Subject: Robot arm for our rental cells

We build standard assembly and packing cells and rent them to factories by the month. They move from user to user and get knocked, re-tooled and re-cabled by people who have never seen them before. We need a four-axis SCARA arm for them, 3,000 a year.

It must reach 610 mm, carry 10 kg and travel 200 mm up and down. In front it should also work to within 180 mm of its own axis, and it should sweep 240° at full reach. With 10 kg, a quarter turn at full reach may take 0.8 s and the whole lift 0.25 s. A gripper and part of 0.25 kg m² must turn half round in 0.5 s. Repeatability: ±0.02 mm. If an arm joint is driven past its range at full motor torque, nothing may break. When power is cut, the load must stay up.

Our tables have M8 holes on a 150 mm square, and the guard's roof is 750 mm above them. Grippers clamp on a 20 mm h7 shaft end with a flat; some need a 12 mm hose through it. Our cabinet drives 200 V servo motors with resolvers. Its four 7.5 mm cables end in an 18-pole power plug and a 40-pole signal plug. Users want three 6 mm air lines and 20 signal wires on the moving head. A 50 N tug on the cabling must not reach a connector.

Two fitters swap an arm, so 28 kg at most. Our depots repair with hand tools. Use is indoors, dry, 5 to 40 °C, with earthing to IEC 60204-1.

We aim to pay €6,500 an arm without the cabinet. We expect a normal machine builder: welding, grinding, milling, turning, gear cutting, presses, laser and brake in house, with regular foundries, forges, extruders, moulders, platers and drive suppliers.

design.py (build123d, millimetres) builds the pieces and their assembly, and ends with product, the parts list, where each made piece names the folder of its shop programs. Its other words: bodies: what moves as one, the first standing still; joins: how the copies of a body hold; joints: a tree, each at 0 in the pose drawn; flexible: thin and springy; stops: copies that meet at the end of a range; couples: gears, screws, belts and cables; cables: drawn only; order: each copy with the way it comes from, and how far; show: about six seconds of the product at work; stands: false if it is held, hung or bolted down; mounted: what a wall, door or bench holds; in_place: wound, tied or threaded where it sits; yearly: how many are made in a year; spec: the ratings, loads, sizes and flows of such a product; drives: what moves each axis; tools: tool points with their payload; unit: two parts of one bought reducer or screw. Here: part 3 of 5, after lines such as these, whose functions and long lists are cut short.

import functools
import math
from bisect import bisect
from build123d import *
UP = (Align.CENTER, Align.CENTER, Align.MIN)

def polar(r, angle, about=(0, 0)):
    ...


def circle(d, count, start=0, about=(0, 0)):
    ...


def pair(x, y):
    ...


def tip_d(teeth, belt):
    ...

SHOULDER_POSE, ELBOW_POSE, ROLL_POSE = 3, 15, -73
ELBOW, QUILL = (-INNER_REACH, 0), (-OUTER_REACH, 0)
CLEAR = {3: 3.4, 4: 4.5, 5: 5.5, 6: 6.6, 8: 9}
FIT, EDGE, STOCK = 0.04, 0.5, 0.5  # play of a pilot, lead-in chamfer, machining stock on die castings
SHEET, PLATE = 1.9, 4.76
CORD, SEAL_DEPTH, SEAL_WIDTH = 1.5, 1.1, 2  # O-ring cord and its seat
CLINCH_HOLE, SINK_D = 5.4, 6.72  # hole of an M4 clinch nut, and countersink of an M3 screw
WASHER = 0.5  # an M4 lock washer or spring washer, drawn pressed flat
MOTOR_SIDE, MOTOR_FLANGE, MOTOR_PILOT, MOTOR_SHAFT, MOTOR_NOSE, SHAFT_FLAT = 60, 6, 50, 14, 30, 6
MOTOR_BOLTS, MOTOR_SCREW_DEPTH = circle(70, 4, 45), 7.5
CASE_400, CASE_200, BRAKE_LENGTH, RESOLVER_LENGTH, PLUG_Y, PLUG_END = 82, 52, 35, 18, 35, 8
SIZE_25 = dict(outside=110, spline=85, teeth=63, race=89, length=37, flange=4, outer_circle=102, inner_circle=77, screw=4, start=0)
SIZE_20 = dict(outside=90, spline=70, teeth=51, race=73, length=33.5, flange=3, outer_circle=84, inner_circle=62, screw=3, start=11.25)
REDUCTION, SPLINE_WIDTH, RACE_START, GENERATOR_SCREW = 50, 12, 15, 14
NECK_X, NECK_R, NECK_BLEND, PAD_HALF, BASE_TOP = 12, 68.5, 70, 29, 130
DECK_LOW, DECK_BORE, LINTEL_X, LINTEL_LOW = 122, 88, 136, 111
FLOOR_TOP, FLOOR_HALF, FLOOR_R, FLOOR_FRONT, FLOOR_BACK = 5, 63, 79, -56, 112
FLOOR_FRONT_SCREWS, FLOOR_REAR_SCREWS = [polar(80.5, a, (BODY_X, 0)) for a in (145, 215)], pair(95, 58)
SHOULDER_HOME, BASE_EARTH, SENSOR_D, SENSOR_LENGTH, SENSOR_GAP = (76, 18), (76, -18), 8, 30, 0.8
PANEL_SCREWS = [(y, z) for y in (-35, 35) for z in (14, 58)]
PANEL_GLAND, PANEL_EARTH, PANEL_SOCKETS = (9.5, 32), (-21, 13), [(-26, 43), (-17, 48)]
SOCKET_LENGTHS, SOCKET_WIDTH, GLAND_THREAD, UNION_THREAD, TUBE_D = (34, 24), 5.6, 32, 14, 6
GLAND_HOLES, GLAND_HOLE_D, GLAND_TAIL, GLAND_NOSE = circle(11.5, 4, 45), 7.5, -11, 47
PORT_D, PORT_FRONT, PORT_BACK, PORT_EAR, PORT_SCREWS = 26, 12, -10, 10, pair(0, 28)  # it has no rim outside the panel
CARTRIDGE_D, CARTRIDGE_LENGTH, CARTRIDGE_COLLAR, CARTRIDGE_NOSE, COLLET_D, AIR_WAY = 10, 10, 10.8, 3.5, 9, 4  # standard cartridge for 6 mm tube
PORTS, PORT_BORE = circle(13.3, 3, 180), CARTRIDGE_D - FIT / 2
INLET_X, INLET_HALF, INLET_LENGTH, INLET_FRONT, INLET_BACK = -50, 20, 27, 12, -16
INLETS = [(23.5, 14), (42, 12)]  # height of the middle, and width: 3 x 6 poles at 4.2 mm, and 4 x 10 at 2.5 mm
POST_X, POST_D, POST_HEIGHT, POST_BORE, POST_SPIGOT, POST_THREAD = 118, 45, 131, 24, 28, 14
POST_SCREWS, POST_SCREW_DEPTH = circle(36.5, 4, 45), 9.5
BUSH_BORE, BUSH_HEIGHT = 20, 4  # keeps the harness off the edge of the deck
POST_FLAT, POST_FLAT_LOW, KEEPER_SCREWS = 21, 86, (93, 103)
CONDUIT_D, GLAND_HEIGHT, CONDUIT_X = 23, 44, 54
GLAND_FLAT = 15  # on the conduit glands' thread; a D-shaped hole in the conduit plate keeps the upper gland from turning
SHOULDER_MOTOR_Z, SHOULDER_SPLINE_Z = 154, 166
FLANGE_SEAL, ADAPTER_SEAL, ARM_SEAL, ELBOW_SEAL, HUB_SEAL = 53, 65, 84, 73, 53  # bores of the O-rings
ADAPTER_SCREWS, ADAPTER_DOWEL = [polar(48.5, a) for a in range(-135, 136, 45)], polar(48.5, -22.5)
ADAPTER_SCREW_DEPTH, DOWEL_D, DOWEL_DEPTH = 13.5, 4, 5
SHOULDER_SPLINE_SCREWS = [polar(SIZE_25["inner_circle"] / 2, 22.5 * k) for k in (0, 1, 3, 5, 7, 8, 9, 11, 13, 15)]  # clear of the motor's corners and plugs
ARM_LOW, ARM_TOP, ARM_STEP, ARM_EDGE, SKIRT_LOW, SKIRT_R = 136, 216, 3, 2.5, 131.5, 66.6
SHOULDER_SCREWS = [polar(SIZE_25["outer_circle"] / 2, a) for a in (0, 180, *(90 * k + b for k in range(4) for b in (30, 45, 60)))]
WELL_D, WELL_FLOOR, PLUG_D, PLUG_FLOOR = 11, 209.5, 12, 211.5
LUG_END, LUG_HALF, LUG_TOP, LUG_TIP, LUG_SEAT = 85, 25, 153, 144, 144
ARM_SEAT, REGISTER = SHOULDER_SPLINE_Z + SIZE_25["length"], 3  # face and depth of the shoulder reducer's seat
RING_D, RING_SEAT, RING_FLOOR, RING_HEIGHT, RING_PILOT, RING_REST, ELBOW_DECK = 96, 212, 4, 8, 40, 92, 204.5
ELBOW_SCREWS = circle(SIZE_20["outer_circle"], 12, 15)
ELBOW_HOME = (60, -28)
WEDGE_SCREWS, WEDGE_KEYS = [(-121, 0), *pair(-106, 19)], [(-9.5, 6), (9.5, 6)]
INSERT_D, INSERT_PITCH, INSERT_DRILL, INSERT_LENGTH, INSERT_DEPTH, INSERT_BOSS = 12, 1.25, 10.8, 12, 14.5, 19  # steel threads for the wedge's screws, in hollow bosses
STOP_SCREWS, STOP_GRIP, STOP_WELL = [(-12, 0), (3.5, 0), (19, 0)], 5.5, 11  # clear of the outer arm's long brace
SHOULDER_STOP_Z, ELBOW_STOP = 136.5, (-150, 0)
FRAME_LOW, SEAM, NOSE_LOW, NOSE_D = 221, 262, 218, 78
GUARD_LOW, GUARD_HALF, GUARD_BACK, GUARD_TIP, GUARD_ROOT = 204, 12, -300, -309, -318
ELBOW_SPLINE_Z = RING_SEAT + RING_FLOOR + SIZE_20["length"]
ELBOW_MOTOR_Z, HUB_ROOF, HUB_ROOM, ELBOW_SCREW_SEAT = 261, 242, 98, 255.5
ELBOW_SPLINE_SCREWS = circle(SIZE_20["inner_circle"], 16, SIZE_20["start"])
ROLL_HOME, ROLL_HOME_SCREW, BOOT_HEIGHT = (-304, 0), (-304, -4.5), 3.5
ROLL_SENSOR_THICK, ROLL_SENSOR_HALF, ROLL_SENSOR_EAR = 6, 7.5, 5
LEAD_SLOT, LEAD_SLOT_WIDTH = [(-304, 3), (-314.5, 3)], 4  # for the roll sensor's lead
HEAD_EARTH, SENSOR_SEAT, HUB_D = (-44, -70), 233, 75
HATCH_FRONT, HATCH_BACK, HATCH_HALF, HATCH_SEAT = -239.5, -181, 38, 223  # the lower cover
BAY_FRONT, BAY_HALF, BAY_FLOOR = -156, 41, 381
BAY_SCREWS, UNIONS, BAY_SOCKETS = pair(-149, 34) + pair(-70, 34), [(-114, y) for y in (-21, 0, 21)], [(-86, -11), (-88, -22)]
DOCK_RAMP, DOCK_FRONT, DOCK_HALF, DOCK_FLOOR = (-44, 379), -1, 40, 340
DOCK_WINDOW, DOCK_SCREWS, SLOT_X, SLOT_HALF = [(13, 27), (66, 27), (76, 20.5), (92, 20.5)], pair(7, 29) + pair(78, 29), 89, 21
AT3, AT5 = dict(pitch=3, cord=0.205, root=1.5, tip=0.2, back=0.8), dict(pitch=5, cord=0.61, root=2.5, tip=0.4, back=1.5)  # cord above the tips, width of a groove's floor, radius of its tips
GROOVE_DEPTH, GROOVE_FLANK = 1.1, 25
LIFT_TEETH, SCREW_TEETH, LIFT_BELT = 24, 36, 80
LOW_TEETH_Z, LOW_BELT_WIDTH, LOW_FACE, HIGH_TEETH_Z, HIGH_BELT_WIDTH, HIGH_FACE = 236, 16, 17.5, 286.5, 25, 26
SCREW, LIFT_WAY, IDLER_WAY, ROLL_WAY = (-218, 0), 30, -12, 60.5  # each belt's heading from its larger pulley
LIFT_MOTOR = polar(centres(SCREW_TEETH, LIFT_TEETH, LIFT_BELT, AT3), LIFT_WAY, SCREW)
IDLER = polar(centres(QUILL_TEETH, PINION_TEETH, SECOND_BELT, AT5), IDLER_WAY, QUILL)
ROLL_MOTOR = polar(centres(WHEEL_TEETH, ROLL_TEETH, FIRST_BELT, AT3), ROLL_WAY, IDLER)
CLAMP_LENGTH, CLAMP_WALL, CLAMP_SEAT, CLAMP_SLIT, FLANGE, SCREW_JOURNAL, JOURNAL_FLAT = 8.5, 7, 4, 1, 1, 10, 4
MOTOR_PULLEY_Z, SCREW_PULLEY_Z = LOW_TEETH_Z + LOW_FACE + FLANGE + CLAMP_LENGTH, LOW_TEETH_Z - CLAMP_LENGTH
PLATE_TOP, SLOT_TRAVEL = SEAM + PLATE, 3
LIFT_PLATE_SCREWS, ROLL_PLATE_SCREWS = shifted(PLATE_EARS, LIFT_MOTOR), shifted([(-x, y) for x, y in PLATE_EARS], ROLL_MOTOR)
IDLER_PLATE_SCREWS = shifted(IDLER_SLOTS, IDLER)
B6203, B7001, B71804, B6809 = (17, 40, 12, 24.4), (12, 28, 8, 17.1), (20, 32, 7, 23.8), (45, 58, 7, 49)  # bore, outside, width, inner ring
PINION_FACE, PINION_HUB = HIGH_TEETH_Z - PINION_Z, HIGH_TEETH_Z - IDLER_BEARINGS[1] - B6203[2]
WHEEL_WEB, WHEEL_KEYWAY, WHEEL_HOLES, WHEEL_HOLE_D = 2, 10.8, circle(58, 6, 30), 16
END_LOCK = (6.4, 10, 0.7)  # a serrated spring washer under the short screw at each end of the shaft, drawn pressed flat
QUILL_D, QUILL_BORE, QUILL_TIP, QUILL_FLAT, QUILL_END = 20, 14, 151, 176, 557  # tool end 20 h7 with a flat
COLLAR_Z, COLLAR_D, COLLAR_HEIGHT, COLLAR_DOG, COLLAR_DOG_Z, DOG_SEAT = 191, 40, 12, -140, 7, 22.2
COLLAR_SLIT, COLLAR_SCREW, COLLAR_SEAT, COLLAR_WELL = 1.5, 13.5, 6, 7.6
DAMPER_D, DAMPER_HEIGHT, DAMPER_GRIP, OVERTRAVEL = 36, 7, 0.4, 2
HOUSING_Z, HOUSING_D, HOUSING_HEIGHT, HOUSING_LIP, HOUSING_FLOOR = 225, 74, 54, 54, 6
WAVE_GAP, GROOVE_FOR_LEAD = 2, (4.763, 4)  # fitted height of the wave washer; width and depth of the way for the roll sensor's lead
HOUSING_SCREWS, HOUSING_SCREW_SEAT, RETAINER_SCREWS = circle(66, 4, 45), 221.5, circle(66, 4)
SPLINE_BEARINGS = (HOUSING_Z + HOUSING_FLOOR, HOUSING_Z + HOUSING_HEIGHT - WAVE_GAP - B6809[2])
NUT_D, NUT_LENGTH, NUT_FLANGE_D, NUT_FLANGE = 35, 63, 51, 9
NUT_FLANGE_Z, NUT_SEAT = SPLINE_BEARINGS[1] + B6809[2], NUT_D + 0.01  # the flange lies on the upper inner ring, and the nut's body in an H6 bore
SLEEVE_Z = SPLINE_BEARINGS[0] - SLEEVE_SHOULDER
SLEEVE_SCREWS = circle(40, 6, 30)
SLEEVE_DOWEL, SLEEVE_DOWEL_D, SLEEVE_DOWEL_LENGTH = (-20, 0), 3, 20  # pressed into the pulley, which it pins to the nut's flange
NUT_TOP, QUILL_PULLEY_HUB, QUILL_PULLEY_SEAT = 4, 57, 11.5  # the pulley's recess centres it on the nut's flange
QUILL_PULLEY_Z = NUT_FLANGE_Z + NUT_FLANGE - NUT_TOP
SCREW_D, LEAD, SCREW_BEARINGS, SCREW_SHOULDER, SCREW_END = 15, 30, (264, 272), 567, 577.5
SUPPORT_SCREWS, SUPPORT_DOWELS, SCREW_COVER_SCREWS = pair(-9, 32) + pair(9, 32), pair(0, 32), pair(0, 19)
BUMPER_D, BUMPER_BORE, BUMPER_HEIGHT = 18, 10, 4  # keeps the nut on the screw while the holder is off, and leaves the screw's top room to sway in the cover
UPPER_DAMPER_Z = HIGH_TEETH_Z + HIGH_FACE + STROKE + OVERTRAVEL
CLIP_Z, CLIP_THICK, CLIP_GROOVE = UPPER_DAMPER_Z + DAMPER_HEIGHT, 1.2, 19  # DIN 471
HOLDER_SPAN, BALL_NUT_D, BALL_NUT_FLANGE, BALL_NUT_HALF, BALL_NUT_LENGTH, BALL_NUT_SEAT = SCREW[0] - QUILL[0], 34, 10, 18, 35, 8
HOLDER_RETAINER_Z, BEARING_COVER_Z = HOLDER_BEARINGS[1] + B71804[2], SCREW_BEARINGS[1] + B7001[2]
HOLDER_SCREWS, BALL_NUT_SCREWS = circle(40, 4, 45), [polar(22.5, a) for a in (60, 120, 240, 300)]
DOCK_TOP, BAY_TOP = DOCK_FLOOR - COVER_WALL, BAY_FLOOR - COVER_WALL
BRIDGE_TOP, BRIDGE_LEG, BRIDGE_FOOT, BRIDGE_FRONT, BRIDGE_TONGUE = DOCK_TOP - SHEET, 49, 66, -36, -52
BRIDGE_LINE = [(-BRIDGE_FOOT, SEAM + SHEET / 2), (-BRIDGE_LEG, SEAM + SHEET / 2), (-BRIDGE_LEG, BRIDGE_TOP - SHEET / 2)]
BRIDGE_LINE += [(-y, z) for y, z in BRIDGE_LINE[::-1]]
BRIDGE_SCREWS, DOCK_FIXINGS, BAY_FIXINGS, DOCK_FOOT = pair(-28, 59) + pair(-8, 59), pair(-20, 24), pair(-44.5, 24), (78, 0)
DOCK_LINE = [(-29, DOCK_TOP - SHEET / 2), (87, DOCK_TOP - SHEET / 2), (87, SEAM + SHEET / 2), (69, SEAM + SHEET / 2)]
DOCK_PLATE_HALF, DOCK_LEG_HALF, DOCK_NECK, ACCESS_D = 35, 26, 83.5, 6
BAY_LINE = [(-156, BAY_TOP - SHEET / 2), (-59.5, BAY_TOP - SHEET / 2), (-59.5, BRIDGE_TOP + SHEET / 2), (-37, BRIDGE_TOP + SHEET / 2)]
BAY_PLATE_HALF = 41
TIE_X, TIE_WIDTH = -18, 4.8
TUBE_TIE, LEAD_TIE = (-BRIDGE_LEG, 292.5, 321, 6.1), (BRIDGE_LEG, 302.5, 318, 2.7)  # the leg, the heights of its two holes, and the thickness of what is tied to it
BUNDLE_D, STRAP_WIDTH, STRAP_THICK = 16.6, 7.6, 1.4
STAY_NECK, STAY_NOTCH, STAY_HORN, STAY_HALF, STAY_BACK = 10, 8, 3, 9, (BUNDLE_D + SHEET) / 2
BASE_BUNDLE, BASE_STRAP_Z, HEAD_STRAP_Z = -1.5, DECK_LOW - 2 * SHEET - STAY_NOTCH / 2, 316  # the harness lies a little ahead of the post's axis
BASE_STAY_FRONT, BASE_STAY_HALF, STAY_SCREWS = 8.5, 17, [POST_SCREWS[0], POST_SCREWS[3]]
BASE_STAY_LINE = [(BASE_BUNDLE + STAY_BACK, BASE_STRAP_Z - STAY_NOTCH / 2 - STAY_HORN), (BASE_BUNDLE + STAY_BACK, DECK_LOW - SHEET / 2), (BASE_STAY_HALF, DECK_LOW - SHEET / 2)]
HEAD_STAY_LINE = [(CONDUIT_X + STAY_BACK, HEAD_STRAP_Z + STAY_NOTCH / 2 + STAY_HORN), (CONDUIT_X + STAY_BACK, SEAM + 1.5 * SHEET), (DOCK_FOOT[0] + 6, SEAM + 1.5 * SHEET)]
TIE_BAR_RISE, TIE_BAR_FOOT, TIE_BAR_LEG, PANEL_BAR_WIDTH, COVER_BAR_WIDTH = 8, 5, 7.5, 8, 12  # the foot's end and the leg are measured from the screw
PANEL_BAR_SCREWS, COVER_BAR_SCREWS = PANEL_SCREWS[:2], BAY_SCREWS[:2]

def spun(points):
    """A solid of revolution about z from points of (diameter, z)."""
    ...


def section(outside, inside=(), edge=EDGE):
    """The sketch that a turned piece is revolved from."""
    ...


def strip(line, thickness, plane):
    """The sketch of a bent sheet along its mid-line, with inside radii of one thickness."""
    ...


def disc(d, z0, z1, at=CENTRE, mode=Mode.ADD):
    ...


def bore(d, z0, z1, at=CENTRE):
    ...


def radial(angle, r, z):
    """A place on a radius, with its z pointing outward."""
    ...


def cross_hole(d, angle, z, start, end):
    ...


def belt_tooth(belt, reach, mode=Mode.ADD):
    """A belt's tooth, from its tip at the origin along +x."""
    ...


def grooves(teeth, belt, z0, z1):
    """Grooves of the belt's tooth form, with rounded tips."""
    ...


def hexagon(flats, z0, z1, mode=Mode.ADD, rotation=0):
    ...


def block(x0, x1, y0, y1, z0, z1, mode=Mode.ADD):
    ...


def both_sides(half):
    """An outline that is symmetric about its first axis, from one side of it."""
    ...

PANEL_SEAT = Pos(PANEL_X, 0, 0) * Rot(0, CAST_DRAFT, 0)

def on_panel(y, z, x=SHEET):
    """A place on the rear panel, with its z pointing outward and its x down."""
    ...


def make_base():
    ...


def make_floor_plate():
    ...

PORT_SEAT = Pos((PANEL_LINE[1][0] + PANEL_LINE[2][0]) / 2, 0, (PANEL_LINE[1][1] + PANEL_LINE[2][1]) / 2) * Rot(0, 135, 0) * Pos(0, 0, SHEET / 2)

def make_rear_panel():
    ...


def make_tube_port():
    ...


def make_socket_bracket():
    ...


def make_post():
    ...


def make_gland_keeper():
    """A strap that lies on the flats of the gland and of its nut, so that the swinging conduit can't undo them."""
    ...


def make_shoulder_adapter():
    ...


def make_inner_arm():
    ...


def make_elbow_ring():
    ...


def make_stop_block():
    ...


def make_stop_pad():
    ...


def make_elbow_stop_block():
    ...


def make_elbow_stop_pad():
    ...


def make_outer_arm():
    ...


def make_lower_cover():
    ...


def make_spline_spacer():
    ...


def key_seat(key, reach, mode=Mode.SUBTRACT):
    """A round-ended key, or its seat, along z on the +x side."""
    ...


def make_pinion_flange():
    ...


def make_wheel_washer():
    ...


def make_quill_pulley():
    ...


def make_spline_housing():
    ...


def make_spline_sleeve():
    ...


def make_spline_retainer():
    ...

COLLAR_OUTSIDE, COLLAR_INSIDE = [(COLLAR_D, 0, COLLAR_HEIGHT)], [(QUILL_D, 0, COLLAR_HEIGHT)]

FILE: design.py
def make_collar():
    with BuildPart() as collar:
        revolve(section(COLLAR_OUTSIDE, COLLAR_INSIDE), Axis.Z)
        block(0, COLLAR_D, -COLLAR_SLIT / 2, COLLAR_SLIT / 2, 0, COLLAR_HEIGHT, Mode.SUBTRACT)
        with Locations(Plane.XZ):
            with Locations((COLLAR_SCREW, COLLAR_HEIGHT / 2)):
                Hole(2, COLLAR_D)
        with Locations(Location((COLLAR_SCREW, 0, COLLAR_HEIGHT / 2), (-90, 0, 0))):
            Cylinder(CLEAR[4] / 2, COLLAR_D, align=UP, mode=Mode.SUBTRACT)
        with Locations(Location((COLLAR_SCREW, COLLAR_SEAT, COLLAR_HEIGHT / 2), (-90, 0, 0))):
            Cylinder(COLLAR_WELL / 2, COLLAR_D, align=UP, mode=Mode.SUBTRACT)
        cross_hole(3, COLLAR_DOG, COLLAR_DOG_Z, 0, COLLAR_D)
    return collar.part


def washer(inside, outside, thickness):
    with BuildPart() as part:
        with BuildSketch():
            Circle(outside / 2)
            Circle(inside / 2, mode=Mode.SUBTRACT)
        extrude(amount=thickness)
    return part.part


def make_quill_damper():
    return washer(QUILL_D - DAMPER_GRIP, DAMPER_D, DAMPER_HEIGHT)


def make_screw_damper():
    return washer(BUMPER_BORE, BUMPER_D, BUMPER_HEIGHT)


def make_harness_bush():
    return washer(BUSH_BORE, POST_SPIGOT + DAMPER_GRIP, BUSH_HEIGHT)


# Harness plates

def make_harness_bracket():
    with BuildPart() as bracket:
        extrude(strip(BRIDGE_LINE, SHEET, Plane.YZ), amount=-BRIDGE_FRONT, dir=(-1, 0, 0))
        block(BRIDGE_TONGUE, BRIDGE_FRONT, -DOCK_PLATE_HALF, DOCK_PLATE_HALF, BRIDGE_TOP - SHEET, BRIDGE_TOP)
        bore(CLEAR[4], SEAM, SEAM + SHEET, BRIDGE_SCREWS)
        bore(CLINCH_HOLE, BRIDGE_TOP - SHEET, BRIDGE_TOP, DOCK_FIXINGS + BAY_FIXINGS)
        with Locations(*[Location((TIE_X, leg + SHEET, z), (-90, 0, 0)) for leg, *holes, _ in (TUBE_TIE, LEAD_TIE) for z in holes]):
            Hole(ACCESS_D / 2, 2 * SHEET)
    return bracket.part


def make_base_stay():
    """It hangs from the post's two rear screws; its tie lies between the foot and the horns."""
    (x, tip), _, (back, _) = BASE_STAY_LINE
    with BuildPart() as stay:
        extrude(strip(BASE_STAY_LINE, SHEET, Plane.XZ), amount=STAY_NECK / 2, both=True)
        block(x - SHEET / 2, x + SHEET / 2, -STAY_HALF, STAY_HALF, tip, tip + STAY_HORN)
        with BuildSketch(Plane.XY.offset(DECK_LOW)) as foot:
            root, relief = x + 1.5 * SHEET, STAY_NECK / 2 + SHEET
            Polygon(*both_sides([(back, BASE_STAY_HALF), (BASE_STAY_FRONT, BASE_STAY_HALF), (BASE_STAY_FRONT, relief), (root + 1, relief), (root + 1, STAY_NECK / 2)]), align=None)
            fillet(foot.vertices().filter_by(lambda v: abs(v.Y) > relief + 1), 4)
        extrude(amount=-SHEET)
        bore(CLEAR[4], DECK_LOW - SHEET, DECK_LOW, STAY_SCREWS)
    return stay.part

def make_head_stay():
    """It stands on the conduit plate's foot, against the bend; its tie lies in two notches."""
    with BuildPart() as stay:
        extrude(strip(HEAD_STAY_LINE, SHEET, Plane.XZ), amount=STAY_HALF, both=True)
        with Locations(*[(HEAD_STAY_LINE[0][0], y, HEAD_STRAP_Z) for y in (-STAY_HALF, STAY_HALF)]):
            Box(2 * SHEET, 2 * STAY_HALF - STAY_NECK, STAY_NOTCH, mode=Mode.SUBTRACT)
        bore(CLEAR[4], SEAM + SHEET, SEAM + 2 * SHEET, [DOCK_FOOT])
    return stay.part


def make_conduit_plate():
    with BuildPart() as plate:
        extrude(strip(DOCK_LINE, SHEET, Plane.XZ), amount=DOCK_LEG_HALF, both=True)
        block(DOCK_LINE[0][0], DOCK_NECK, -DOCK_PLATE_HALF, DOCK_PLATE_HALF, DOCK_TOP - SHEET, DOCK_TOP)
        with BuildSketch(Plane.XY.offset(DOCK_TOP)):
            with Locations((CONDUIT_X, 0)):
                Circle(GLAND_THREAD / 2 + 0.2)
            with Locations((CONDUIT_X + GLAND_FLAT + 0.15, 0)):
                Rectangle(GLAND_THREAD, GLAND_THREAD, align=(Align.MIN, Align.CENTER), mode=Mode.SUBTRACT)
        extrude(amount=-SHEET, mode=Mode.SUBTRACT)
        for d, at in ((CLEAR[4], DOCK_FIXINGS), (CLINCH_HOLE, DOCK_SCREWS), (ACCESS_D, [DOCK_FOOT])):
            bore(d, DOCK_TOP - SHEET, DOCK_TOP, at)
        bore(CLEAR[4], SEAM, SEAM + SHEET, [DOCK_FOOT])
    return plate.part


def make_user_plate():
    with BuildPart() as plate:
        extrude(strip(BAY_LINE, SHEET, Plane.XZ), amount=BAY_PLATE_HALF, both=True)
        with BuildSketch(Plane.XY.offset(BAY_TOP)):
            with Locations(*UNIONS):
                Circle(UNION_THREAD / 2 + 0.2)
            with Locations(*BAY_SCREWS):
                Circle(CLINCH_HOLE / 2)
            for place, length in zip(BAY_SOCKETS, SOCKET_LENGTHS):
                with Locations(place):
                    Rectangle(length + 0.4, SOCKET_WIDTH + 0.4)
        extrude(amount=-SHEET, mode=Mode.SUBTRACT)
        bore(CLEAR[4], BRIDGE_TOP, BRIDGE_TOP + SHEET, BAY_FIXINGS)
    return plate.part


def tie_bar(screws, width):
    """A hat of sheet along x, with a foot under each of its two screws."""
    half = math.dist(*screws) / 2
    line = [(-half - TIE_BAR_FOOT, SHEET / 2), (TIE_BAR_LEG - half, SHEET / 2), (TIE_BAR_LEG - half, TIE_BAR_RISE + SHEET / 2)]
    with BuildPart() as bar:
        extrude(strip(line + [(-x, z) for x, z in line[::-1]], SHEET, Plane.XZ), amount=width / 2, both=True)
        bore(CLEAR[4], 0, SHEET, [(-half, 0), (half, 0)])
    return bar.part


def make_panel_tie_bar():
    return tie_bar(PANEL_BAR_SCREWS, PANEL_BAR_WIDTH)


def make_cover_tie_bar():
    return tie_bar(COVER_BAR_SCREWS, COVER_BAR_WIDTH)


# Bought: motors

def motor_section(z0, z1, relieved=True):
    with BuildSketch(Plane.XY.offset(z0)) as plan:
        Rectangle(MOTOR_SIDE, MOTOR_SIDE)
        chamfer(plan.vertices(), 3)
        with Locations(*MOTOR_BOLTS):
            if relieved:
                with Locations((0, 0)):
                    Circle(6.5, mode=Mode.SUBTRACT)
            else:
                Circle(CLEAR[4] / 2, mode=Mode.SUBTRACT)
    extrude(plan.sketch, amount=z1 - z0)


def plug(z, root):
    block(-PLUG_END, PLUG_END, root, PLUG_Y + 4, z - 4, z + 4)


def power_plug_z(length):
    return 12 - length


@functools.cache
def make_motor_case(length):
    with BuildPart() as case:
        motor_section(-MOTOR_FLANGE, 0, relieved=False)
        motor_section(-length, -MOTOR_FLANGE)
        revolve(section([(MOTOR_PILOT - FIT, 0, 3)]), Axis.Z)
        plug(power_plug_z(length), MOTOR_SIDE / 2)
        bore(32, 5 - length, -MOTOR_FLANGE)
        bore(MOTOR_SHAFT + 0.06, -MOTOR_FLANGE, 3)
        bore(10.06, -length, 5 - length)
    return case.part


@functools.cache
def make_motor_rotor(length, brake=0):
    with BuildPart() as rotor:
        end = -length - brake - RESOLVER_LENGTH
        revolve(section([(20, end + 4, end + 14), (10, end + 14, 5.05 - length), (31, 5.05 - length, -MOTOR_FLANGE - 0.05), (MOTOR_SHAFT, -MOTOR_FLANGE - 0.05, MOTOR_NOSE)]), Axis.Z)
        if brake:
            disc(44, -length - 12, -length - 8)
        block(SHAFT_FLAT, MOTOR_SHAFT, -MOTOR_SHAFT, MOTOR_SHAFT, 6, MOTOR_NOSE, Mode.SUBTRACT)
    return rotor.part


def make_brake():
    with BuildPart() as brake:
        motor_section(-BRAKE_LENGTH, 0)
        plug(-BRAKE_LENGTH / 2, MOTOR_SIDE / 2)
        bore(45, -12.1, -7.9)
        bore(11, -BRAKE_LENGTH, 0)
    return brake.part


@functools.cache
def make_resolver():
    with BuildPart() as resolver:
        revolve(section([(52, -RESOLVER_LENGTH, 0)], [(20.6, 3 - RESOLVER_LENGTH, 0)], 1.5), Axis.Z)
        plug(-RESOLVER_LENGTH / 2, 22)
    return resolver.part


# Bought: strain-wave units

def make_circular_spline(size):
    with BuildPart() as spline:
        revolve(section([(size["spline"] - FIT, 0, SPLINE_WIDTH)], [(size["teeth"], 0, SPLINE_WIDTH)]), Axis.Z)
        bore(size["screw"], 0, SPLINE_WIDTH - 2, circle(size["inner_circle"], 16, size["start"]))
    return spline.part


def raceway(size, gap):
    """The V between the rings of the crossed-roller bearing."""
    middle, d = (RACE_START + size["length"] - size["flange"]) / 2, size["race"] + gap
    return [(d, middle - 3.5), (d - 7, middle), (d, middle + 3.5)]


def make_roller_inner(size):
    top = size["length"] - size["flange"] - 1
    with BuildPart() as inner:
        add(spun([(size["teeth"] + 1, SPLINE_WIDTH), (size["race"], SPLINE_WIDTH), *raceway(size, 0), (size["race"], top), (size["teeth"] + 1, top)]))
    return inner.part


def make_roller_outer(size, screws, hole):
    top = size["length"] - size["flange"]
    with BuildPart() as outer:
        add(spun([(size["race"] + 0.08, RACE_START), (size["outside"] - FIT, RACE_START), (size["outside"] - FIT, top), (size["race"] + 0.08, top), *raceway(size, 0.08)[::-1]]))
        bore(hole, RACE_START, top, screws)
    return outer.part


def make_flexspline(size, screws, hole):
    top = size["length"] - size["flange"]
    with BuildPart() as hat:
        revolve(section([(size["teeth"] - 0.1, 1, top), (size["outside"] - FIT, top, size["length"])], [(size["teeth"] - 1.7, 1, size["length"])]), Axis.Z)
        bore(hole, top, size["length"], screws)
    return hat.part


def make_wave_generator(size):
    with BuildPart() as generator:
        revolve(section([(size["teeth"] - 1.8, 1.5, 10), (26, 10, 18)], [(MOTOR_SHAFT + FIT / 2, 1.5, 18)]), Axis.Z)
        for angle in (0, 90):
            cross_hole(4, angle, GENERATOR_SCREW, 0, 14)
    return generator.part


# Bought: ball spline, ball screw, bearings and belts

def ball_tracks(d, z0, z1, mode):
    disc(d, z0, z1, circle(QUILL_D + 0.6, 4, 45), mode)


def make_spline_shaft():
    """Its tracks run out through the upper end, across the bearing seat and the thread, so that the nut goes on from there."""
    groove, length = CLIP_Z - QUILL_TIP, QUILL_END - QUILL_TIP
    with BuildPart() as shaft:
        revolve(section([(QUILL_D, 0, length)], [(QUILL_BORE, 0, length)]), Axis.Z)
        add(spun([(CLIP_GROOVE, groove), (QUILL_D + 1, groove), (QUILL_D + 1, groove + CLIP_THICK), (CLIP_GROOVE, groove + CLIP_THICK)]), mode=Mode.SUBTRACT)
        ball_tracks(3.6, COLLAR_Z + COLLAR_HEIGHT + 2 - QUILL_TIP, length, Mode.SUBTRACT)
        block(QUILL_D / 2 - 1, QUILL_D, -QUILL_D, QUILL_D, 0, QUILL_FLAT - QUILL_TIP, Mode.SUBTRACT)
    return shaft.part


def make_circlip():
    with BuildPart() as clip:
        with BuildSketch():
            with Locations((-0.5, 0)):
                Circle(CLIP_GROOVE / 2 + 2.1)
            with Locations(*pair(CLIP_GROOVE / 2 + 1.6, 3.2)):
                Circle(2.1)
                Circle(1, mode=Mode.SUBTRACT)
            Circle(CLIP_GROOVE / 2, mode=Mode.SUBTRACT)
            Rectangle(QUILL_D, 2.4, align=(Align.MIN, Align.CENTER), mode=Mode.SUBTRACT)
        extrude(amount=CLIP_THICK)
    return clip.part


def make_spline_nut():
    """Its flange is at its upper end, and takes the dowel in a radial slot."""
    low = NUT_FLANGE - NUT_LENGTH
    with BuildPart() as nut:
        revolve(section([(NUT_D, low, 0), (NUT_FLANGE_D, 0, NUT_FLANGE)], [(QUILL_D + 0.06, low, NUT_FLANGE)]), Axis.Z)
        ball_tracks(3.54, low + 5, NUT_FLANGE - 5, Mode.ADD)
        bore(CLEAR[3], 0, NUT_FLANGE, SLEEVE_SCREWS)
        with BuildSketch(), Locations(SLEEVE_DOWEL):
            SlotOverall(SLEEVE_DOWEL_D + 1, SLEEVE_DOWEL_D + FIT / 2)
        extrude(amount=NUT_FLANGE, mode=Mode.SUBTRACT)
    return nut.part


def make_ball_screw():
    seat, shoulder, top, neck, end = (z - SCREW_PULLEY_Z for z in (LOW_TEETH_Z + LOW_FACE, BEARING_COVER_Z, SCREW_SHOULDER, SCREW_SHOULDER + BUMPER_HEIGHT, SCREW_END))
    with BuildPart() as screw:
        revolve(section([(SCREW_JOURNAL, 0, seat), (B7001[0], seat, shoulder), (SCREW_D, shoulder, top), (BUMPER_BORE, top, neck), (6, neck, end)], edge=0.3), Axis.Z)
        block(JOURNAL_FLAT, SCREW_JOURNAL, -SCREW_JOURNAL, SCREW_JOURNAL, 0, seat - 1, Mode.SUBTRACT)
    return screw.part


def make_ball_nut():
    with BuildPart() as nut:
        revolve(section([(55, -BALL_NUT_FLANGE, 0), (BALL_NUT_D - FIT, 0, BALL_NUT_LENGTH - BALL_NUT_FLANGE)], [(SCREW_D + 0.06, -BALL_NUT_FLANGE, BALL_NUT_LENGTH - BALL_NUT_FLANGE)]), Axis.Z)
        block(-BALL_NUT_HALF, BALL_NUT_HALF, -30, 30, -BALL_NUT_LENGTH, BALL_NUT_LENGTH, Mode.INTERSECT)
        bore(5, -BALL_NUT_FLANGE, 0, BALL_NUT_SCREWS)
    return nut.part


@functools.cache
def make_bearing_inner(size):
    with BuildPart() as inner:
        revolve(section([(size[3], 0, size[2])], [(size[0], 0, size[2])], 0.3), Axis.Z)
    return inner.part


@functools.cache
def make_bearing_outer(size):
    shaft, outside, width, inner = size
    with BuildPart() as outer:
        revolve(section([(outside, 0, width)], [(outside - inner + shaft, 0, 0.3), (inner + 0.1, 0.3, width - 0.3), (outside - inner + shaft, width - 0.3, width)], 0.3), Axis.Z)
    return outer.part


def make_wave_washer():
    """Four waves, 3.2 high when free; it presses with 90 N at the fitted height."""
    thickness, bite = 0.6, 0.15
    swing = (WAVE_GAP - thickness) / 2 + bite
    edges = [Wire([Edge.make_spline([(*polar(d / 2, a), z - bite + swing * (1 + math.cos(math.radians(4 * a)))) for a in range(0, 360, 15)], periodic=True)])
             for d, z in ((52.6, 0), (57.6, 0), (57.6, thickness), (52.6, thickness))]
    with BuildPart() as spring:
        add(Solid(Shell([face for a, b in zip(edges, edges[1:] + edges[:1]) for face in Shell.make_loft([a, b], ruled=True).faces()])).fix())
    return spring.part


def make_lock_nut(thread, outside):
    with BuildPart() as nut:
        revolve(section([(outside, 0, 8)], [(thread, 0, 8)]), Axis.Z)
        with PolarLocations(outside / 2, 4):
            Box(3, 3, 20, mode=Mode.SUBTRACT)
    return nut.part


def make_key(key, height):
    with BuildPart() as part:
        key_seat(key, height, Mode.ADD)
    return part.part


def hub_screw(shaft):
    """The place of a pulley's clamp screw, across the slit."""
    return Location((-(shaft + CLAMP_WALL) / 2, CLAMP_SEAT, (CLAMP_LENGTH - CLAMP_SLIT) / 2), (-90, 0, 0))


def make_clamp_pulley(teeth, shaft, flat, depth, flange=0):
    """From the hub's end, with its bore to depth."""
    tip, low = tip_d(teeth, AT3), CLAMP_LENGTH + flange
    high, hub = low + LOW_FACE, shaft + 2 * CLAMP_WALL
    flanges = [(tip + 4, CLAMP_LENGTH, low), (tip + 4, high, high + flange)] if flange else []
    with BuildPart() as pulley:
        revolve(section([(hub, 0, CLAMP_LENGTH), *flanges[:1], (tip, low, high), *flanges[1:]], [(shaft, 0, depth), *([(shaft - 4, depth, high + flange)] if flange else [])]), Axis.Z)
        grooves(teeth, AT3, low, high)
        block(flat, shaft / 2 + 0.5, -math.sqrt(shaft**2 / 4 - flat**2), math.sqrt(shaft**2 / 4 - flat**2), low, high - 1.5)
        block(-hub, 0, -CLAMP_SLIT / 2, CLAMP_SLIT / 2, 0, CLAMP_LENGTH, Mode.SUBTRACT)
        block(-hub, 0, -hub, hub, CLAMP_LENGTH - CLAMP_SLIT, CLAMP_LENGTH, Mode.SUBTRACT)
        with Locations(hub_screw(shaft)):
            Cylinder(1.5, 2 * hub, mode=Mode.SUBTRACT)
            Cylinder(CLEAR[3] / 2, 2 * CLAMP_SEAT, mode=Mode.SUBTRACT)
            Cylinder(3, hub, align=UP, mode=Mode.SUBTRACT)
    return pulley.part


def make_motor_pulley(teeth):
    return make_clamp_pulley(teeth, MOTOR_SHAFT, SHAFT_FLAT, MOTOR_PULLEY_Z - PLATE_TOP + MOTOR_NOSE, FLANGE)


def make_screw_pulley():
    return make_clamp_pulley(SCREW_TEETH, SCREW_JOURNAL, JOURNAL_FLAT, CLAMP_LENGTH + LOW_FACE)


def make_belt(teeth_a, teeth_b, form, span, width):
    """From the first pulley along +x. The teeth that lie in the pulleys' grooves are left out"""
    ra, rb = tip_d(teeth_a, form) / 2, tip_d(teeth_b, form) / 2
    slant = math.degrees(math.acos((ra - rb) / span))

    def loop(grow):
        with BuildSketch() as face:
            with BuildLine():
                a, b = CenterArc((0, 0), ra + grow, slant, 360 - 2 * slant), CenterArc((span, 0), rb + grow, -slant, 2 * slant)
                Line(a @ 1, b @ 0)
                Line(b @ 1, a @ 0)
            make_face()
        return face.sketch

    with BuildPart() as belt:
        with BuildSketch():
            add(loop(form["back"]))
            add(loop(0), mode=Mode.SUBTRACT)
            run = span * math.sin(math.radians(slant))
            first, last = (math.sqrt(2 * GROOVE_DEPTH * r) + 2 for r in (ra, rb))
            steps = [first + k * form["pitch"] for k in range(int((run - first - last) / form["pitch"]) + 1)]
            with Locations(*[Location((x, side * y), side * slant) for s in steps for side in (1, -1) for x, y in [polar(s, slant - 90, polar(ra - GROOVE_DEPTH, slant))]]):
                belt_tooth(form, GROOVE_DEPTH + 0.1)
        extrude(amount=width)
    return belt.part


# Bought: fittings and sensors

@functools.cache
def make_conduit_gland():
    with BuildPart() as gland:
        add(spun([(CONDUIT_D, -12), (GLAND_THREAD, -12), (GLAND_THREAD, 0), (POST_D, 0), (POST_D, 12), (34, 12), (34, 15), (POST_D, 15), (POST_D, 36.5), (CONDUIT_D + 3, GLAND_HEIGHT), (CONDUIT_D, GLAND_HEIGHT)]))
        for z0, z1 in ((4, 12), (19, GLAND_HEIGHT)):
            with Locations((0, 0, z0)), PolarLocations(POST_FLAT - 0.6, 6):
                Box(5, 30, z1 - z0, align=(Align.MIN, Align.CENTER, Align.MIN), mode=Mode.SUBTRACT)
        block(POST_FLAT - 0.1, 30, -30, 30, 0, GLAND_HEIGHT, Mode.SUBTRACT)
        block(GLAND_FLAT, 30, -30, 30, -12, 0, Mode.SUBTRACT)
    return gland.part


def make_cable_gland():
    with BuildPart() as gland:
        add(spun([(0, GLAND_TAIL), (GLAND_THREAD, GLAND_TAIL), (GLAND_THREAD, 14), (38, 14), (38, 37), (36, 42), (31, 46), (24, GLAND_NOSE), (0, GLAND_NOSE)]))
        hexagon(39, 0, 6, rotation=30)
        bore(GLAND_HOLE_D, GLAND_TAIL, GLAND_NOSE, GLAND_HOLES)
    return gland.part


@functools.cache
def make_nut(thread, flats, height):
    with BuildPart() as nut:
        hexagon(flats, 0, height)
        bore(thread, 0, height)
    return nut.part


@functools.cache
def make_clinch_nut():
    with BuildPart() as nut:
        add(spun([(4, -0.9), (CLINCH_HOLE, -0.9), (CLINCH_HOLE, 0), (7.9, 0), (7.9, 2), (4, 2)]))
    return nut.part


def make_thread_insert():
    with BuildPart() as insert:
        revolve(section([(INSERT_D, 0, INSERT_LENGTH)], [(6, 0, INSERT_LENGTH)]), Axis.Z)
    return insert.part


def make_cartridge():
    """From its collar; the tube goes in to the floor, through the collet and the seal."""
    with BuildPart() as cartridge:
        revolve(section([(CARTRIDGE_D, -CARTRIDGE_LENGTH, 0), (CARTRIDGE_COLLAR, 0, 1), (7.5, 1, CARTRIDGE_NOSE - 1), (COLLET_D, CARTRIDGE_NOSE - 1, CARTRIDGE_NOSE)],
                        [(AIR_WAY, -CARTRIDGE_LENGTH, 1 - CARTRIDGE_LENGTH), (TUBE_D, 1 - CARTRIDGE_LENGTH, CARTRIDGE_NOSE)], 0.3), Axis.Z)
    return cartridge.part


def make_union():
    with BuildPart() as union:
        revolve(section([(10, -17, -15), (UNION_THREAD, -15, 0), (12, 0, 11), (10, 11, 14)]), Axis.Z)
        hexagon(17, 0, 5)
        bore(TUBE_D, -17, 14)
    return union.part


@functools.cache
def make_socket(length):
    with BuildPart() as socket:
        block(-length / 2, length / 2, -SOCKET_WIDTH / 2, SOCKET_WIDTH / 2, -12, 9)
        block(-length / 2 - 2, length / 2 + 2, -SOCKET_WIDTH / 2 - 1, SOCKET_WIDTH / 2 + 1, 0, 1.5)
        with BuildSketch(Plane.XZ):
            Polygon((-length / 2 - 0.7, -SHEET), (length / 2 + 0.7, -SHEET), (length / 2, -SHEET - 4), (-length / 2, -SHEET - 4), align=None)
        extrude(amount=1.5, both=True)
        with Locations((0, 0, 9)), GridLocations(2.5, 1, 11 if length > 30 else 9, 1):
            Box(1.7, 3, 12, mode=Mode.SUBTRACT)
    return socket.part


def make_inlet(width):
    """A socket with the controller's keyed plug latched in it, drawn as one"""
    half = INLET_LENGTH / 2
    with BuildPart() as socket:
        block(-half, half, -width / 2, width / 2, INLET_BACK, INLET_FRONT)
        block(-half - 2, half + 2, -width / 2 - 1, width / 2 + 1, 0, 1.5)
        with BuildSketch(Plane.XZ):
            Polygon((-half - 0.7, -SHEET), (half + 0.7, -SHEET), (half, -SHEET - 4), (-half, -SHEET - 4), align=None)
        extrude(amount=2.5, both=True)
    return socket.part


def make_earth_lug():
    with BuildPart() as lug:
        with BuildSketch():
            with Locations((3.5, 0)):
                SlotOverall(15, 8)
            Circle(2.15, mode=Mode.SUBTRACT)
        extrude(amount=0.8)
        disc(4, 0, 8, [(8.5, 0)])
    return lug.part


def make_cable_tie(leg, low, high, bundle):
    """Through two holes in a leg of the harness bracket, and round what lies flat against its +y side."""
    back, front = leg - SHEET / 2 - 1, leg + SHEET / 2 + bundle + 1
    with BuildPart() as tie:
        with BuildSketch(Plane.YZ.offset(TIE_X)):
            with Locations(((back + front) / 2, (low + high) / 2)):
                RectangleRounded(front - back, high - low + 1, 1.2)
                RectangleRounded(front - back - 2, high - low - 1, 0.2, mode=Mode.SUBTRACT)
        extrude(amount=TIE_WIDTH / 2, both=True)
        block(TIE_X - 4, TIE_X + 4, back - 5, back + 0.5, high - 12, high - 4)
    return tie.part


def make_harness_tie():
    """Round the harness, and round the neck of a stay on its +x side."""
    r, corner = BUNDLE_D / 2, (BUNDLE_D / 2, STAY_NECK / 2)
    touch = 2 * math.degrees(math.atan2(corner[1], r))
    with BuildPart() as tie:
        with BuildSketch() as loop:
            with BuildLine():
                arc = CenterArc((0, 0), r, touch, 360 - 2 * touch)
                Polyline(arc @ 1, *pair(r + SHEET, corner[1])[::-1], arc @ 0)
            inside = make_face()
            offset(amount=STRAP_THICK)
            add(inside, mode=Mode.SUBTRACT)
        extrude(loop.sketch, amount=STRAP_WIDTH / 2, both=True)
        with Locations((0, -r - 3.5)):
            Box(8, 6, STRAP_WIDTH + 3)
            Box(3, 6, STRAP_WIDTH, align=(Align.CENTER, Align.MAX, Align.CENTER), mode=Mode.SUBTRACT)
    return tie.part


def make_home_sensor():
    with BuildPart() as sensor:
        revolve(section([(5, -SENSOR_LENGTH - 3, -SENSOR_LENGTH), (SENSOR_D, -SENSOR_LENGTH, 0)]), Axis.Z)
    return sensor.part


def make_roll_sensor():
    """It looks sideways at the quill, from the lower end of its body."""
    half = ROLL_SENSOR_THICK / 2
    with BuildPart() as sensor:
        block(-half, half, -1, ROLL_SENSOR_HALF, GUARD_LOW - NOSE_LOW, 0)
        block(-half, half, -ROLL_SENSOR_HALF, -1, -ROLL_SENSOR_EAR, 0)
        disc(LEAD_SLOT_WIDTH - 0.3, 0, BOOT_HEIGHT, [(0, LEAD_SLOT[0][1])])
        bore(3.2, -ROLL_SENSOR_EAR, 0, [(0, ROLL_HOME_SCREW[1])])
    return sensor.part


# Bought: fasteners

@functools.cache
def make_screw(kind, size, length):
    """ISO 4762 cap, ISO 7380 button, ISO 7045 pan, ISO 10642 countersunk and ISO 4026 set screws."""
    shank = [(0, -length), (0.76 * size, -length), (size, 0.12 * size - length), (size, 0)]
    if kind == "cap":
        d, h, key = {3: 5.5, 4: 7, 5: 8.5, 6: 10}[size], size, {3: 2.5, 4: 3, 5: 4, 6: 5}[size]
        head = [(d, 0), (d, 0.9 * h), (0.9 * d, h)]
    elif kind == "button":
        d, h, key = {3: 5.7, 4: 7.6, 6: 10.5}[size], 0.55 * size, {3: 2, 4: 2.5, 6: 4}[size]
        head = [(d, 0), (d, 0.15 * h), (0.9 * d, 0.4 * h), (0.7 * d, 0.75 * h), (0.45 * d, h)]
    elif kind == "pan":
        d, h, key = 2 * size, 0.775 * size, 0
        head = [(d, 0), (d, 0.45 * h), (0.85 * d, 0.8 * h), (0.6 * d, h)]
    elif kind == "sunk":
        shank[-1], head, h, key = (size, -0.62 * size), [(2.24 * size, 0)], 0, {3: 2}[size]
    else:
        head, h, key = [], 0, size / 2
    with BuildPart() as screw:
        add(spun([*shank, *head, (0, h)]))
        if key:
            hexagon(key, h - 0.55 * (h or size), h, Mode.SUBTRACT)
        else:
            with Locations((0, 0, h)), PolarLocations(0, 2, angular_range=180):
                Box(size, 0.9, 3.6, mode=Mode.SUBTRACT)
    return screw.part


def make_dowel(d, length=2 * DOWEL_DEPTH):
    with BuildPart() as pin:
        revolve(section([(d, 0, length)], edge=0.4), Axis.Z)
    return pin.part


@functools.cache
def make_o_ring(inside):
    with BuildPart() as seal:
        Torus((inside + CORD) / 2, CORD / 2)
    return seal.part


# Places

TABLE, DOWN = Location(), Rot(180, 0, 0)
ARM = Rot(0, 0, SHOULDER_POSE)
HEAD = ARM * Pos(*ELBOW) * Rot(0, 0, ELBOW_POSE)
ROLL = HEAD * Pos(*QUILL) * Rot(0, 0, ROLL_POSE)
ARM_END, SCREW_AXIS, IDLER_AXIS = ARM * Pos(*ELBOW), HEAD * Pos(*SCREW), HEAD * Pos(*IDLER)
QUILL_AXIS, LIFT_AXIS, ROLL_AXIS, POST = HEAD * Pos(*QUILL), HEAD * Pos(*LIFT_MOTOR), HEAD * Pos(*ROLL_MOTOR), Pos(POST_X, 0, BASE_TOP)


def up(frame, z, at=(0, 0)):
    return frame * Pos(*at, z)


def down(frame, z, at=(0, 0)):
    return frame * Pos(*at, z) * DOWN


def toward(frame, a, b, z):
    """The place of a belt that runs from a to b."""
    return up(frame, z, a) * Rot(0, 0, math.degrees(math.atan2(b[1] - a[1], b[0] - a[0])))


def set_screws(hub):
    """One set screw on the motor shaft's flat, and one a quarter turn on."""
    return [hub * radial(0, SHAFT_FLAT + 6, GENERATOR_SCREW), hub * radial(90, MOTOR_SHAFT / 2 + 6, GENERATOR_SCREW)]


SHOULDER_FLANGE, ELBOW_FLANGE = up(TABLE, SHOULDER_MOTOR_Z), down(HEAD, ELBOW_MOTOR_Z) * Rot(0, 0, 180)
LIFT_FLANGE, ROLL_FLANGE = (down(axis, PLATE_TOP) * Rot(0, 0, 180) for axis in (LIFT_AXIS, ROLL_AXIS))  # with their plugs away from the belts
LIFT_HUB, ROLL_HUB, SCREW_HUB = up(LIFT_FLANGE, PLATE_TOP - MOTOR_PULLEY_Z), up(ROLL_FLANGE, PLATE_TOP - MOTOR_PULLEY_Z), up(SCREW_AXIS, SCREW_PULLEY_Z)
HUB_SCREWS = [SCREW_HUB * hub_screw(SCREW_JOURNAL), LIFT_HUB * hub_screw(MOTOR_SHAFT), ROLL_HUB * hub_screw(MOTOR_SHAFT)]
ELBOW_GENERATOR = down(HEAD, ELBOW_SPLINE_Z) * Rot(0, 0, 180)
GENERATOR_SCREWS = [place for hub in (up(TABLE, SHOULDER_SPLINE_Z), ELBOW_GENERATOR) for place in set_screws(hub)]
COLLAR, PORT = up(ROLL, COLLAR_Z) * Rot(0, 0, -COLLAR_DOG), PANEL_SEAT * PORT_SEAT
CARTRIDGES = [up(PORT, PORT_FRONT, p) for p in PORTS] + [down(PORT, PORT_BACK, p) for p in PORTS]
BASE_STRAP, HEAD_STRAP = up(TABLE, BASE_STRAP_Z, (POST_X + BASE_BUNDLE, 0)), up(HEAD, HEAD_STRAP_Z, (CONDUIT_X, 0))
WEDGE, ELBOW_BLOCK = down(ARM, SHOULDER_STOP_Z), down(HEAD, FRAME_LOW, ELBOW_STOP)
INLET_SEAT = PANEL_SEAT * Pos(0, PANEL_GLAND[0], 0)
INLET_PLACES = [INLET_SEAT * Pos(INLET_X - SHEET / 2, 0, z) * Rot(0, -90, 0) * Rot(0, 0, 90) for z, _ in INLETS]
EARTH_LUGS = [on_panel(*PANEL_EARTH, 0) * DOWN * Rot(0, 0, 180), up(HEAD, SEAM, HEAD_EARTH) * Rot(0, 0, 180), down(TABLE, DECK_LOW, BASE_EARTH) * Rot(0, 0, 90)]
SOCKETS = [[on_panel(*low), up(HEAD, BAY_TOP, high)] for low, high in zip(PANEL_SOCKETS, BAY_SOCKETS)]
SENSORS = [up(TABLE, LUG_SEAT - 12 - SENSOR_GAP, SHOULDER_HOME), down(HEAD, ARM_TOP + 2.2 + SENSOR_GAP, ELBOW_HOME)]  # at the tip and at the head of their dogs
PLATE_SCREWS = LIFT_PLATE_SCREWS + ROLL_PLATE_SCREWS + IDLER_PLATE_SCREWS
CLINCH_NUTS = [down(HEAD, z - SHEET, p) for z, places in ((BRIDGE_TOP, DOCK_FIXINGS + BAY_FIXINGS), (DOCK_TOP, DOCK_SCREWS), (BAY_TOP, BAY_SCREWS)) for p in places]
BUMPER_TOP, PINION_TOP = SCREW_SHOULDER + BUMPER_HEIGHT, HIGH_TEETH_Z + HIGH_FACE + PINION_HUB
IDLER_ENDS = [down(IDLER_AXIS, LOW_TEETH_Z + WHEEL_WEB), up(IDLER_AXIS, PINION_TOP)]
# The M4 screws through thin sheet stretch too little to stay tight, so each sits on a toothed lock washer
FLOOR_SEATS = [down(TABLE, FLOOR_TOP - SHEET, p) for p in FLOOR_FRONT_SCREWS + FLOOR_REAR_SCREWS]
PANEL_SEATS, PORT_SEATS = [on_panel(*p, SHEET * (1 + (p in PANEL_BAR_SCREWS))) for p in PANEL_SCREWS], [up(PORT, 0, p) for p in PORT_SCREWS]
HATCH_SEATS, STAY_SEAT = [down(SCREW_AXIS, HATCH_SEAT - SHEET, p) for p in SUPPORT_SCREWS], up(HEAD, SEAM + 2 * SHEET, DOCK_FOOT)
BRIDGE_SEATS, FIXING_SEATS = [up(HEAD, SEAM + SHEET, p) for p in BRIDGE_SCREWS], [up(HEAD, DOCK_TOP, p) for p in DOCK_FIXINGS + BAY_FIXINGS]
# On the cover, spring washers follow the plastic as it creeps; 0.5 N m on their screws presses it with 13 MPa
COVER_SEATS = [up(HEAD, z + SHEET * (p in COVER_BAR_SCREWS), p) for z, places in ((BAY_FLOOR, BAY_SCREWS), (DOCK_FLOOR, DOCK_SCREWS)) for p in places]
PANEL_BAR = on_panel(PANEL_BAR_SCREWS[0][0], sum(z for _, z in PANEL_BAR_SCREWS) / 2)
COVER_BAR = up(HEAD, BAY_FLOOR, (COVER_BAR_SCREWS[0][0], 0)) * Rot(0, 0, 90)

if __name__ == "__main__":
    cap, button, pan, sunk, grub = (functools.partial(make_screw, kind) for kind in ("cap", "button", "pan", "sunk", "set"))
    damper, union, lug, sensor, pinion_flange = make_quill_damper(), make_union(), make_earth_lug(), make_home_sensor(), make_pinion_flange()
    small_washer, narrow_washer, end_washer, dowel = washer(3.2, 7, 0.5), washer(4.3, 8, 0.5), make_wheel_washer(), make_dowel(DOWEL_D)
    thread_insert, cartridge, harness_tie = make_thread_insert(), make_cartridge(), make_harness_tie()
    lock_washer, spring_washer, end_lock = washer(4.3, 8, WASHER), washer(4.3, 9, WASHER), washer(*END_LOCK)
    assembly = Compound(children=[
        TABLE * make_base(),  # Base-1
        up(TABLE, FLOOR_TOP - SHEET) * make_floor_plate(),  # Floor plate-1
        *[seat * lock_washer for seat in FLOOR_SEATS],  # Floor washer
        *[up(seat, WASHER) * button(4, 8) for seat in FLOOR_SEATS],  # Floor screw
        PANEL_SEAT * make_rear_panel(),  # Rear panel-1
        *[seat * lock_washer for seat in PANEL_SEATS],  # Panel washer
        *[up(seat, WASHER) * pan(4, 10) for seat in PANEL_SEATS],  # Panel screw
        PANEL_BAR * make_panel_tie_bar(),  # Panel tie bar-1
        on_panel(*PANEL_GLAND) * make_cable_gland(),  # Controller connector-1
        INLET_SEAT * make_socket_bracket(),  # Socket bracket-1
        INLET_PLACES[0] * make_inlet(INLETS[0][1]),  # Power socket-1
        INLET_PLACES[1] * make_inlet(INLETS[1][1]),  # Signal socket-1
        on_panel(*PANEL_GLAND, -SHEET - 5) * Rot(0, 0, 30) * make_nut(GLAND_THREAD, 36, 5),  # Gland nut-1
        PORT * make_tube_port(),  # Tube port-1
        *[place * cartridge for place in CARTRIDGES],  # Port cartridge
        *[seat * lock_washer for seat in PORT_SEATS],  # Port washer
        *[up(seat, WASHER) * pan(4, 8) for seat in PORT_SEATS],  # Port screw
        *[place * make_socket(SOCKET_LENGTHS[0]) for place in SOCKETS[0]],  # Long socket
        *[place * make_socket(SOCKET_LENGTHS[1]) for place in SOCKETS[1]],  # Short socket
        *[place * lug for place in EARTH_LUGS],  # Earth lug
        *[up(place, 0.8) * narrow_washer for place in EARTH_LUGS],  # Earth washer
        on_panel(*PANEL_EARTH) * pan(4, 8),  # Earth screw-1
        up(EARTH_LUGS[1], 1.3) * pan(4, 8),  # Earth screw-2
        up(EARTH_LUGS[2], 1.3) * pan(4, 8),  # Earth screw-3
        up(EARTH_LUGS[0], 1.3) * make_nut(4, 7, 3.2),  # Earth nut-1
        POST * make_post(),  # Post-1
        *[down(POST, DECK_LOW - BASE_TOP - SHEET * (p in STAY_SCREWS), p) * cap(4, 16) for p in POST_SCREWS],  # Post screw

        up(TABLE, 0, (POST_X, 0)) * make_base_stay(),  # Base stay-1
        BASE_STRAP * harness_tie,  # Base tie-1
        up(POST, DECK_LOW - BASE_TOP) * make_harness_bush(),  # Harness bush-1
        up(POST, POST_HEIGHT) * make_conduit_gland(),  # Conduit gland-1
        POST * radial(0, POST_FLAT, 0) * Rot(0, 0, 180) * make_gland_keeper(),  # Gland keeper-1
        *[POST * radial(0, POST_FLAT + SHEET, z) * button(3, 10) for z in KEEPER_SCREWS],  # Keeper screw
        *[place * sensor for place in SENSORS],  # Home sensor
        up(TABLE, DECK_LOW - 4, SHOULDER_HOME) * make_nut(SENSOR_D, 13, 4),  # Sensor nut-1
        up(HEAD, SENSOR_SEAT, ELBOW_HOME) * make_nut(SENSOR_D, 13, 4),  # Sensor nut-2

        up(TABLE, BASE_TOP) * make_shoulder_adapter(),  # Shoulder adapter-1
        up(TABLE, BASE_TOP - DOWEL_DEPTH, ADAPTER_DOWEL) * dowel,  # Adapter dowel-1
        *[down(TABLE, DECK_LOW, p) * cap(5, 20) for p in ADAPTER_SCREWS],  # Adapter screw
        SHOULDER_FLANGE * make_motor_case(CASE_400),  # Shoulder stator-1
        SHOULDER_FLANGE * make_motor_rotor(CASE_400),  # Shoulder rotor-1
        up(SHOULDER_FLANGE, -CASE_400) * make_resolver(),  # Shoulder resolver-1
        *[down(flange, -MOTOR_FLANGE, p) * cap(4, 12) for flange in (SHOULDER_FLANGE, ELBOW_FLANGE, LIFT_FLANGE, ROLL_FLANGE) for p in MOTOR_BOLTS],  # Motor screw
        up(SHOULDER_FLANGE, SEAL_DEPTH / 2) * make_o_ring(FLANGE_SEAL),  # Flange O-ring-1
        up(TABLE, SHOULDER_SPLINE_Z - SEAL_DEPTH / 2) * make_o_ring(ADAPTER_SEAL),  # Adapter O-ring-1
        up(TABLE, SHOULDER_SPLINE_Z) * make_circular_spline(SIZE_25),  # Shoulder circular spline-1
        up(TABLE, SHOULDER_SPLINE_Z) * make_roller_inner(SIZE_25),  # Shoulder bearing inner-1
        up(ARM, SHOULDER_SPLINE_Z) * make_roller_outer(SIZE_25, SHOULDER_SCREWS, 5),  # Shoulder bearing outer-1
        up(ARM, SHOULDER_SPLINE_Z) * make_flexspline(SIZE_25, SHOULDER_SCREWS, CLEAR[5]),  # Shoulder flexspline-1
        up(TABLE, SHOULDER_SPLINE_Z) * make_wave_generator(SIZE_25),  # Shoulder wave generator-1
        *[place * grub(4, 6) for place in GENERATOR_SCREWS],  # Generator screw
        *[down(TABLE, SHOULDER_MOTOR_Z, p) * cap(4, 20) for p in SHOULDER_SPLINE_SCREWS],  # Shoulder spline screw

        ARM * make_inner_arm(),  # Inner arm-1
        up(ARM, ARM_SEAT + SEAL_DEPTH / 2) * make_o_ring(ARM_SEAL),  # Arm O-ring-1
        *[up(ARM, WELL_FLOOR, p) * cap(5, 20) for p in SHOULDER_SCREWS],  # Arm screw
        up(ARM, PLUG_FLOOR) * washer(6.2, 10, 1),  # Plug seal-1
        up(ARM, PLUG_FLOOR + 1) * button(6, 8),  # Grease plug-1
        up(ARM, LUG_SEAT, SHOULDER_HOME) * cap(6, 12),  # Shoulder dog-1
        up(ARM_END, ARM_TOP, ELBOW_HOME) * button(4, 8),  # Elbow dog-1
        *[up(ARM, SHOULDER_STOP_Z + 0.3, p) * thread_insert for p in WEDGE_SCREWS],  # Stop insert
        WEDGE * make_stop_block(),  # Stop block-1
        WEDGE * make_stop_pad(),  # Stop pad-1
        ELBOW_BLOCK * make_elbow_stop_block(),  # Elbow stop block-1
        ELBOW_BLOCK * make_elbow_stop_pad(),  # Elbow stop pad-1
        *[up(place, STOP_GRIP, p) * cap(6, 16) for place, screws in ((WEDGE, WEDGE_SCREWS), (ELBOW_BLOCK, STOP_SCREWS)) for p in screws],  # Stop screw

        up(ARM_END, RING_SEAT) * make_elbow_ring(),  # Elbow ring-1
        up(ARM_END, RING_SEAT + RING_FLOOR - SEAL_DEPTH / 2) * make_o_ring(ELBOW_SEAL),  # Elbow O-ring-1
        down(ARM_END, ELBOW_SPLINE_Z) * make_flexspline(SIZE_20, ELBOW_SCREWS, CLEAR[3]),  # Elbow flexspline-1
        down(ARM_END, ELBOW_SPLINE_Z) * make_roller_outer(SIZE_20, ELBOW_SCREWS, CLEAR[3]),  # Elbow bearing outer-1
        down(HEAD, ELBOW_SPLINE_Z) * make_roller_inner(SIZE_20),  # Elbow bearing inner-1
        down(HEAD, ELBOW_SPLINE_Z) * make_circular_spline(SIZE_20),  # Elbow circular spline-1
        ELBOW_GENERATOR * make_wave_generator(SIZE_20),  # Elbow wave generator-1
        *[up(ARM_END, ELBOW_SPLINE_Z - RACE_START, p) * small_washer for p in ELBOW_SCREWS],  # Elbow washer
        *[up(ARM_END, ELBOW_SPLINE_Z - RACE_START + 0.5, p) * cap(3, 30) for p in ELBOW_SCREWS],  # Elbow screw
        up(HEAD, ELBOW_SPLINE_Z + SEAL_DEPTH / 2) * make_o_ring(HUB_SEAL),  # Hub O-ring-1
        HEAD * make_outer_arm(),  # Outer arm-1
        up(HEAD, HATCH_SEAT - SHEET) * make_lower_cover(),  # Lower cover-1
        *[seat * lock_washer for seat in HATCH_SEATS],  # Lower cover washer
        *[up(seat, WASHER) * button(4, 8) for seat in HATCH_SEATS],  # Lower cover screw
        *[up(HEAD, ELBOW_SCREW_SEAT, p) * cap(3, 12) for p in ELBOW_SPLINE_SCREWS],  # Elbow spline screw
        up(ELBOW_FLANGE, SEAL_DEPTH / 2) * make_o_ring(MOTOR_PILOT),  # Motor O-ring-1
        ELBOW_FLANGE * make_motor_case(CASE_200),  # Elbow stator-1
        ELBOW_FLANGE * make_motor_rotor(CASE_200),  # Elbow rotor-1
        up(ELBOW_FLANGE, -CASE_200) * make_resolver(),  # Elbow resolver-1

        up(QUILL_AXIS, HOUSING_Z) * make_spline_housing(),  # Spline housing-1
        *[down(QUILL_AXIS, HOUSING_SCREW_SEAT, p) * cap(4, 12) for p in HOUSING_SCREWS],  # Housing screw
        *[up(QUILL_AXIS, z) * make_bearing_outer(B6809) for z in SPLINE_BEARINGS],  # Spline bearing outer
        *[up(ROLL, z) * make_bearing_inner(B6809) for z in SPLINE_BEARINGS],  # Spline bearing inner
        up(QUILL_AXIS, SPLINE_BEARINGS[1] + B6809[2]) * make_wave_washer(),  # Wave washer-1
        up(QUILL_AXIS, HOUSING_Z + HOUSING_HEIGHT) * make_spline_retainer(),  # Spline retainer-1
        *[up(QUILL_AXIS, HOUSING_Z + HOUSING_HEIGHT + SHEET, p) * cap(3, 8) for p in RETAINER_SCREWS],  # Retainer screw
        up(ROLL, SLEEVE_Z) * make_spline_sleeve(),  # Spline sleeve-1
        down(ROLL, QUILL_PULLEY_Z + NUT_TOP + DOWEL_DEPTH, SLEEVE_DOWEL) * make_dowel(SLEEVE_DOWEL_D, SLEEVE_DOWEL_LENGTH),  # Sleeve dowel-1
        up(ROLL, NUT_FLANGE_Z) * make_spline_nut(),  # Spline nut-1
        up(ROLL, SPLINE_BEARINGS[0] + B6809[2]) * make_spline_spacer(),  # Spline spacer-1
        up(ROLL, QUILL_PULLEY_Z) * make_quill_pulley(),  # Quill pulley-1
        *[up(ROLL, QUILL_PULLEY_Z + QUILL_PULLEY_SEAT, p) * cap(3, 25) for p in SLEEVE_SCREWS],  # Pulley screw
        up(ROLL, QUILL_TIP) * make_spline_shaft(),  # Spline shaft-1
        COLLAR * make_collar(),  # Collar-1
        COLLAR * Location((COLLAR_SCREW, COLLAR_SEAT, COLLAR_HEIGHT / 2), (-90, 0, 0)) * cap(4, 16),  # Collar screw-1
        COLLAR * radial(COLLAR_DOG, DOG_SEAT, COLLAR_DOG_Z) * cap(3, 10),  # Roll dog-1
        COLLAR * radial(COLLAR_DOG, COLLAR_D / 2, COLLAR_DOG_Z) * make_nut(3, 5.5, 1.5),  # Dog nut-1
        *[up(ROLL, z) * damper for z in (COLLAR_Z + COLLAR_HEIGHT, UPPER_DAMPER_Z)],  # Quill damper
        up(ROLL, CLIP_Z) * make_circlip(),  # Quill circlip-1
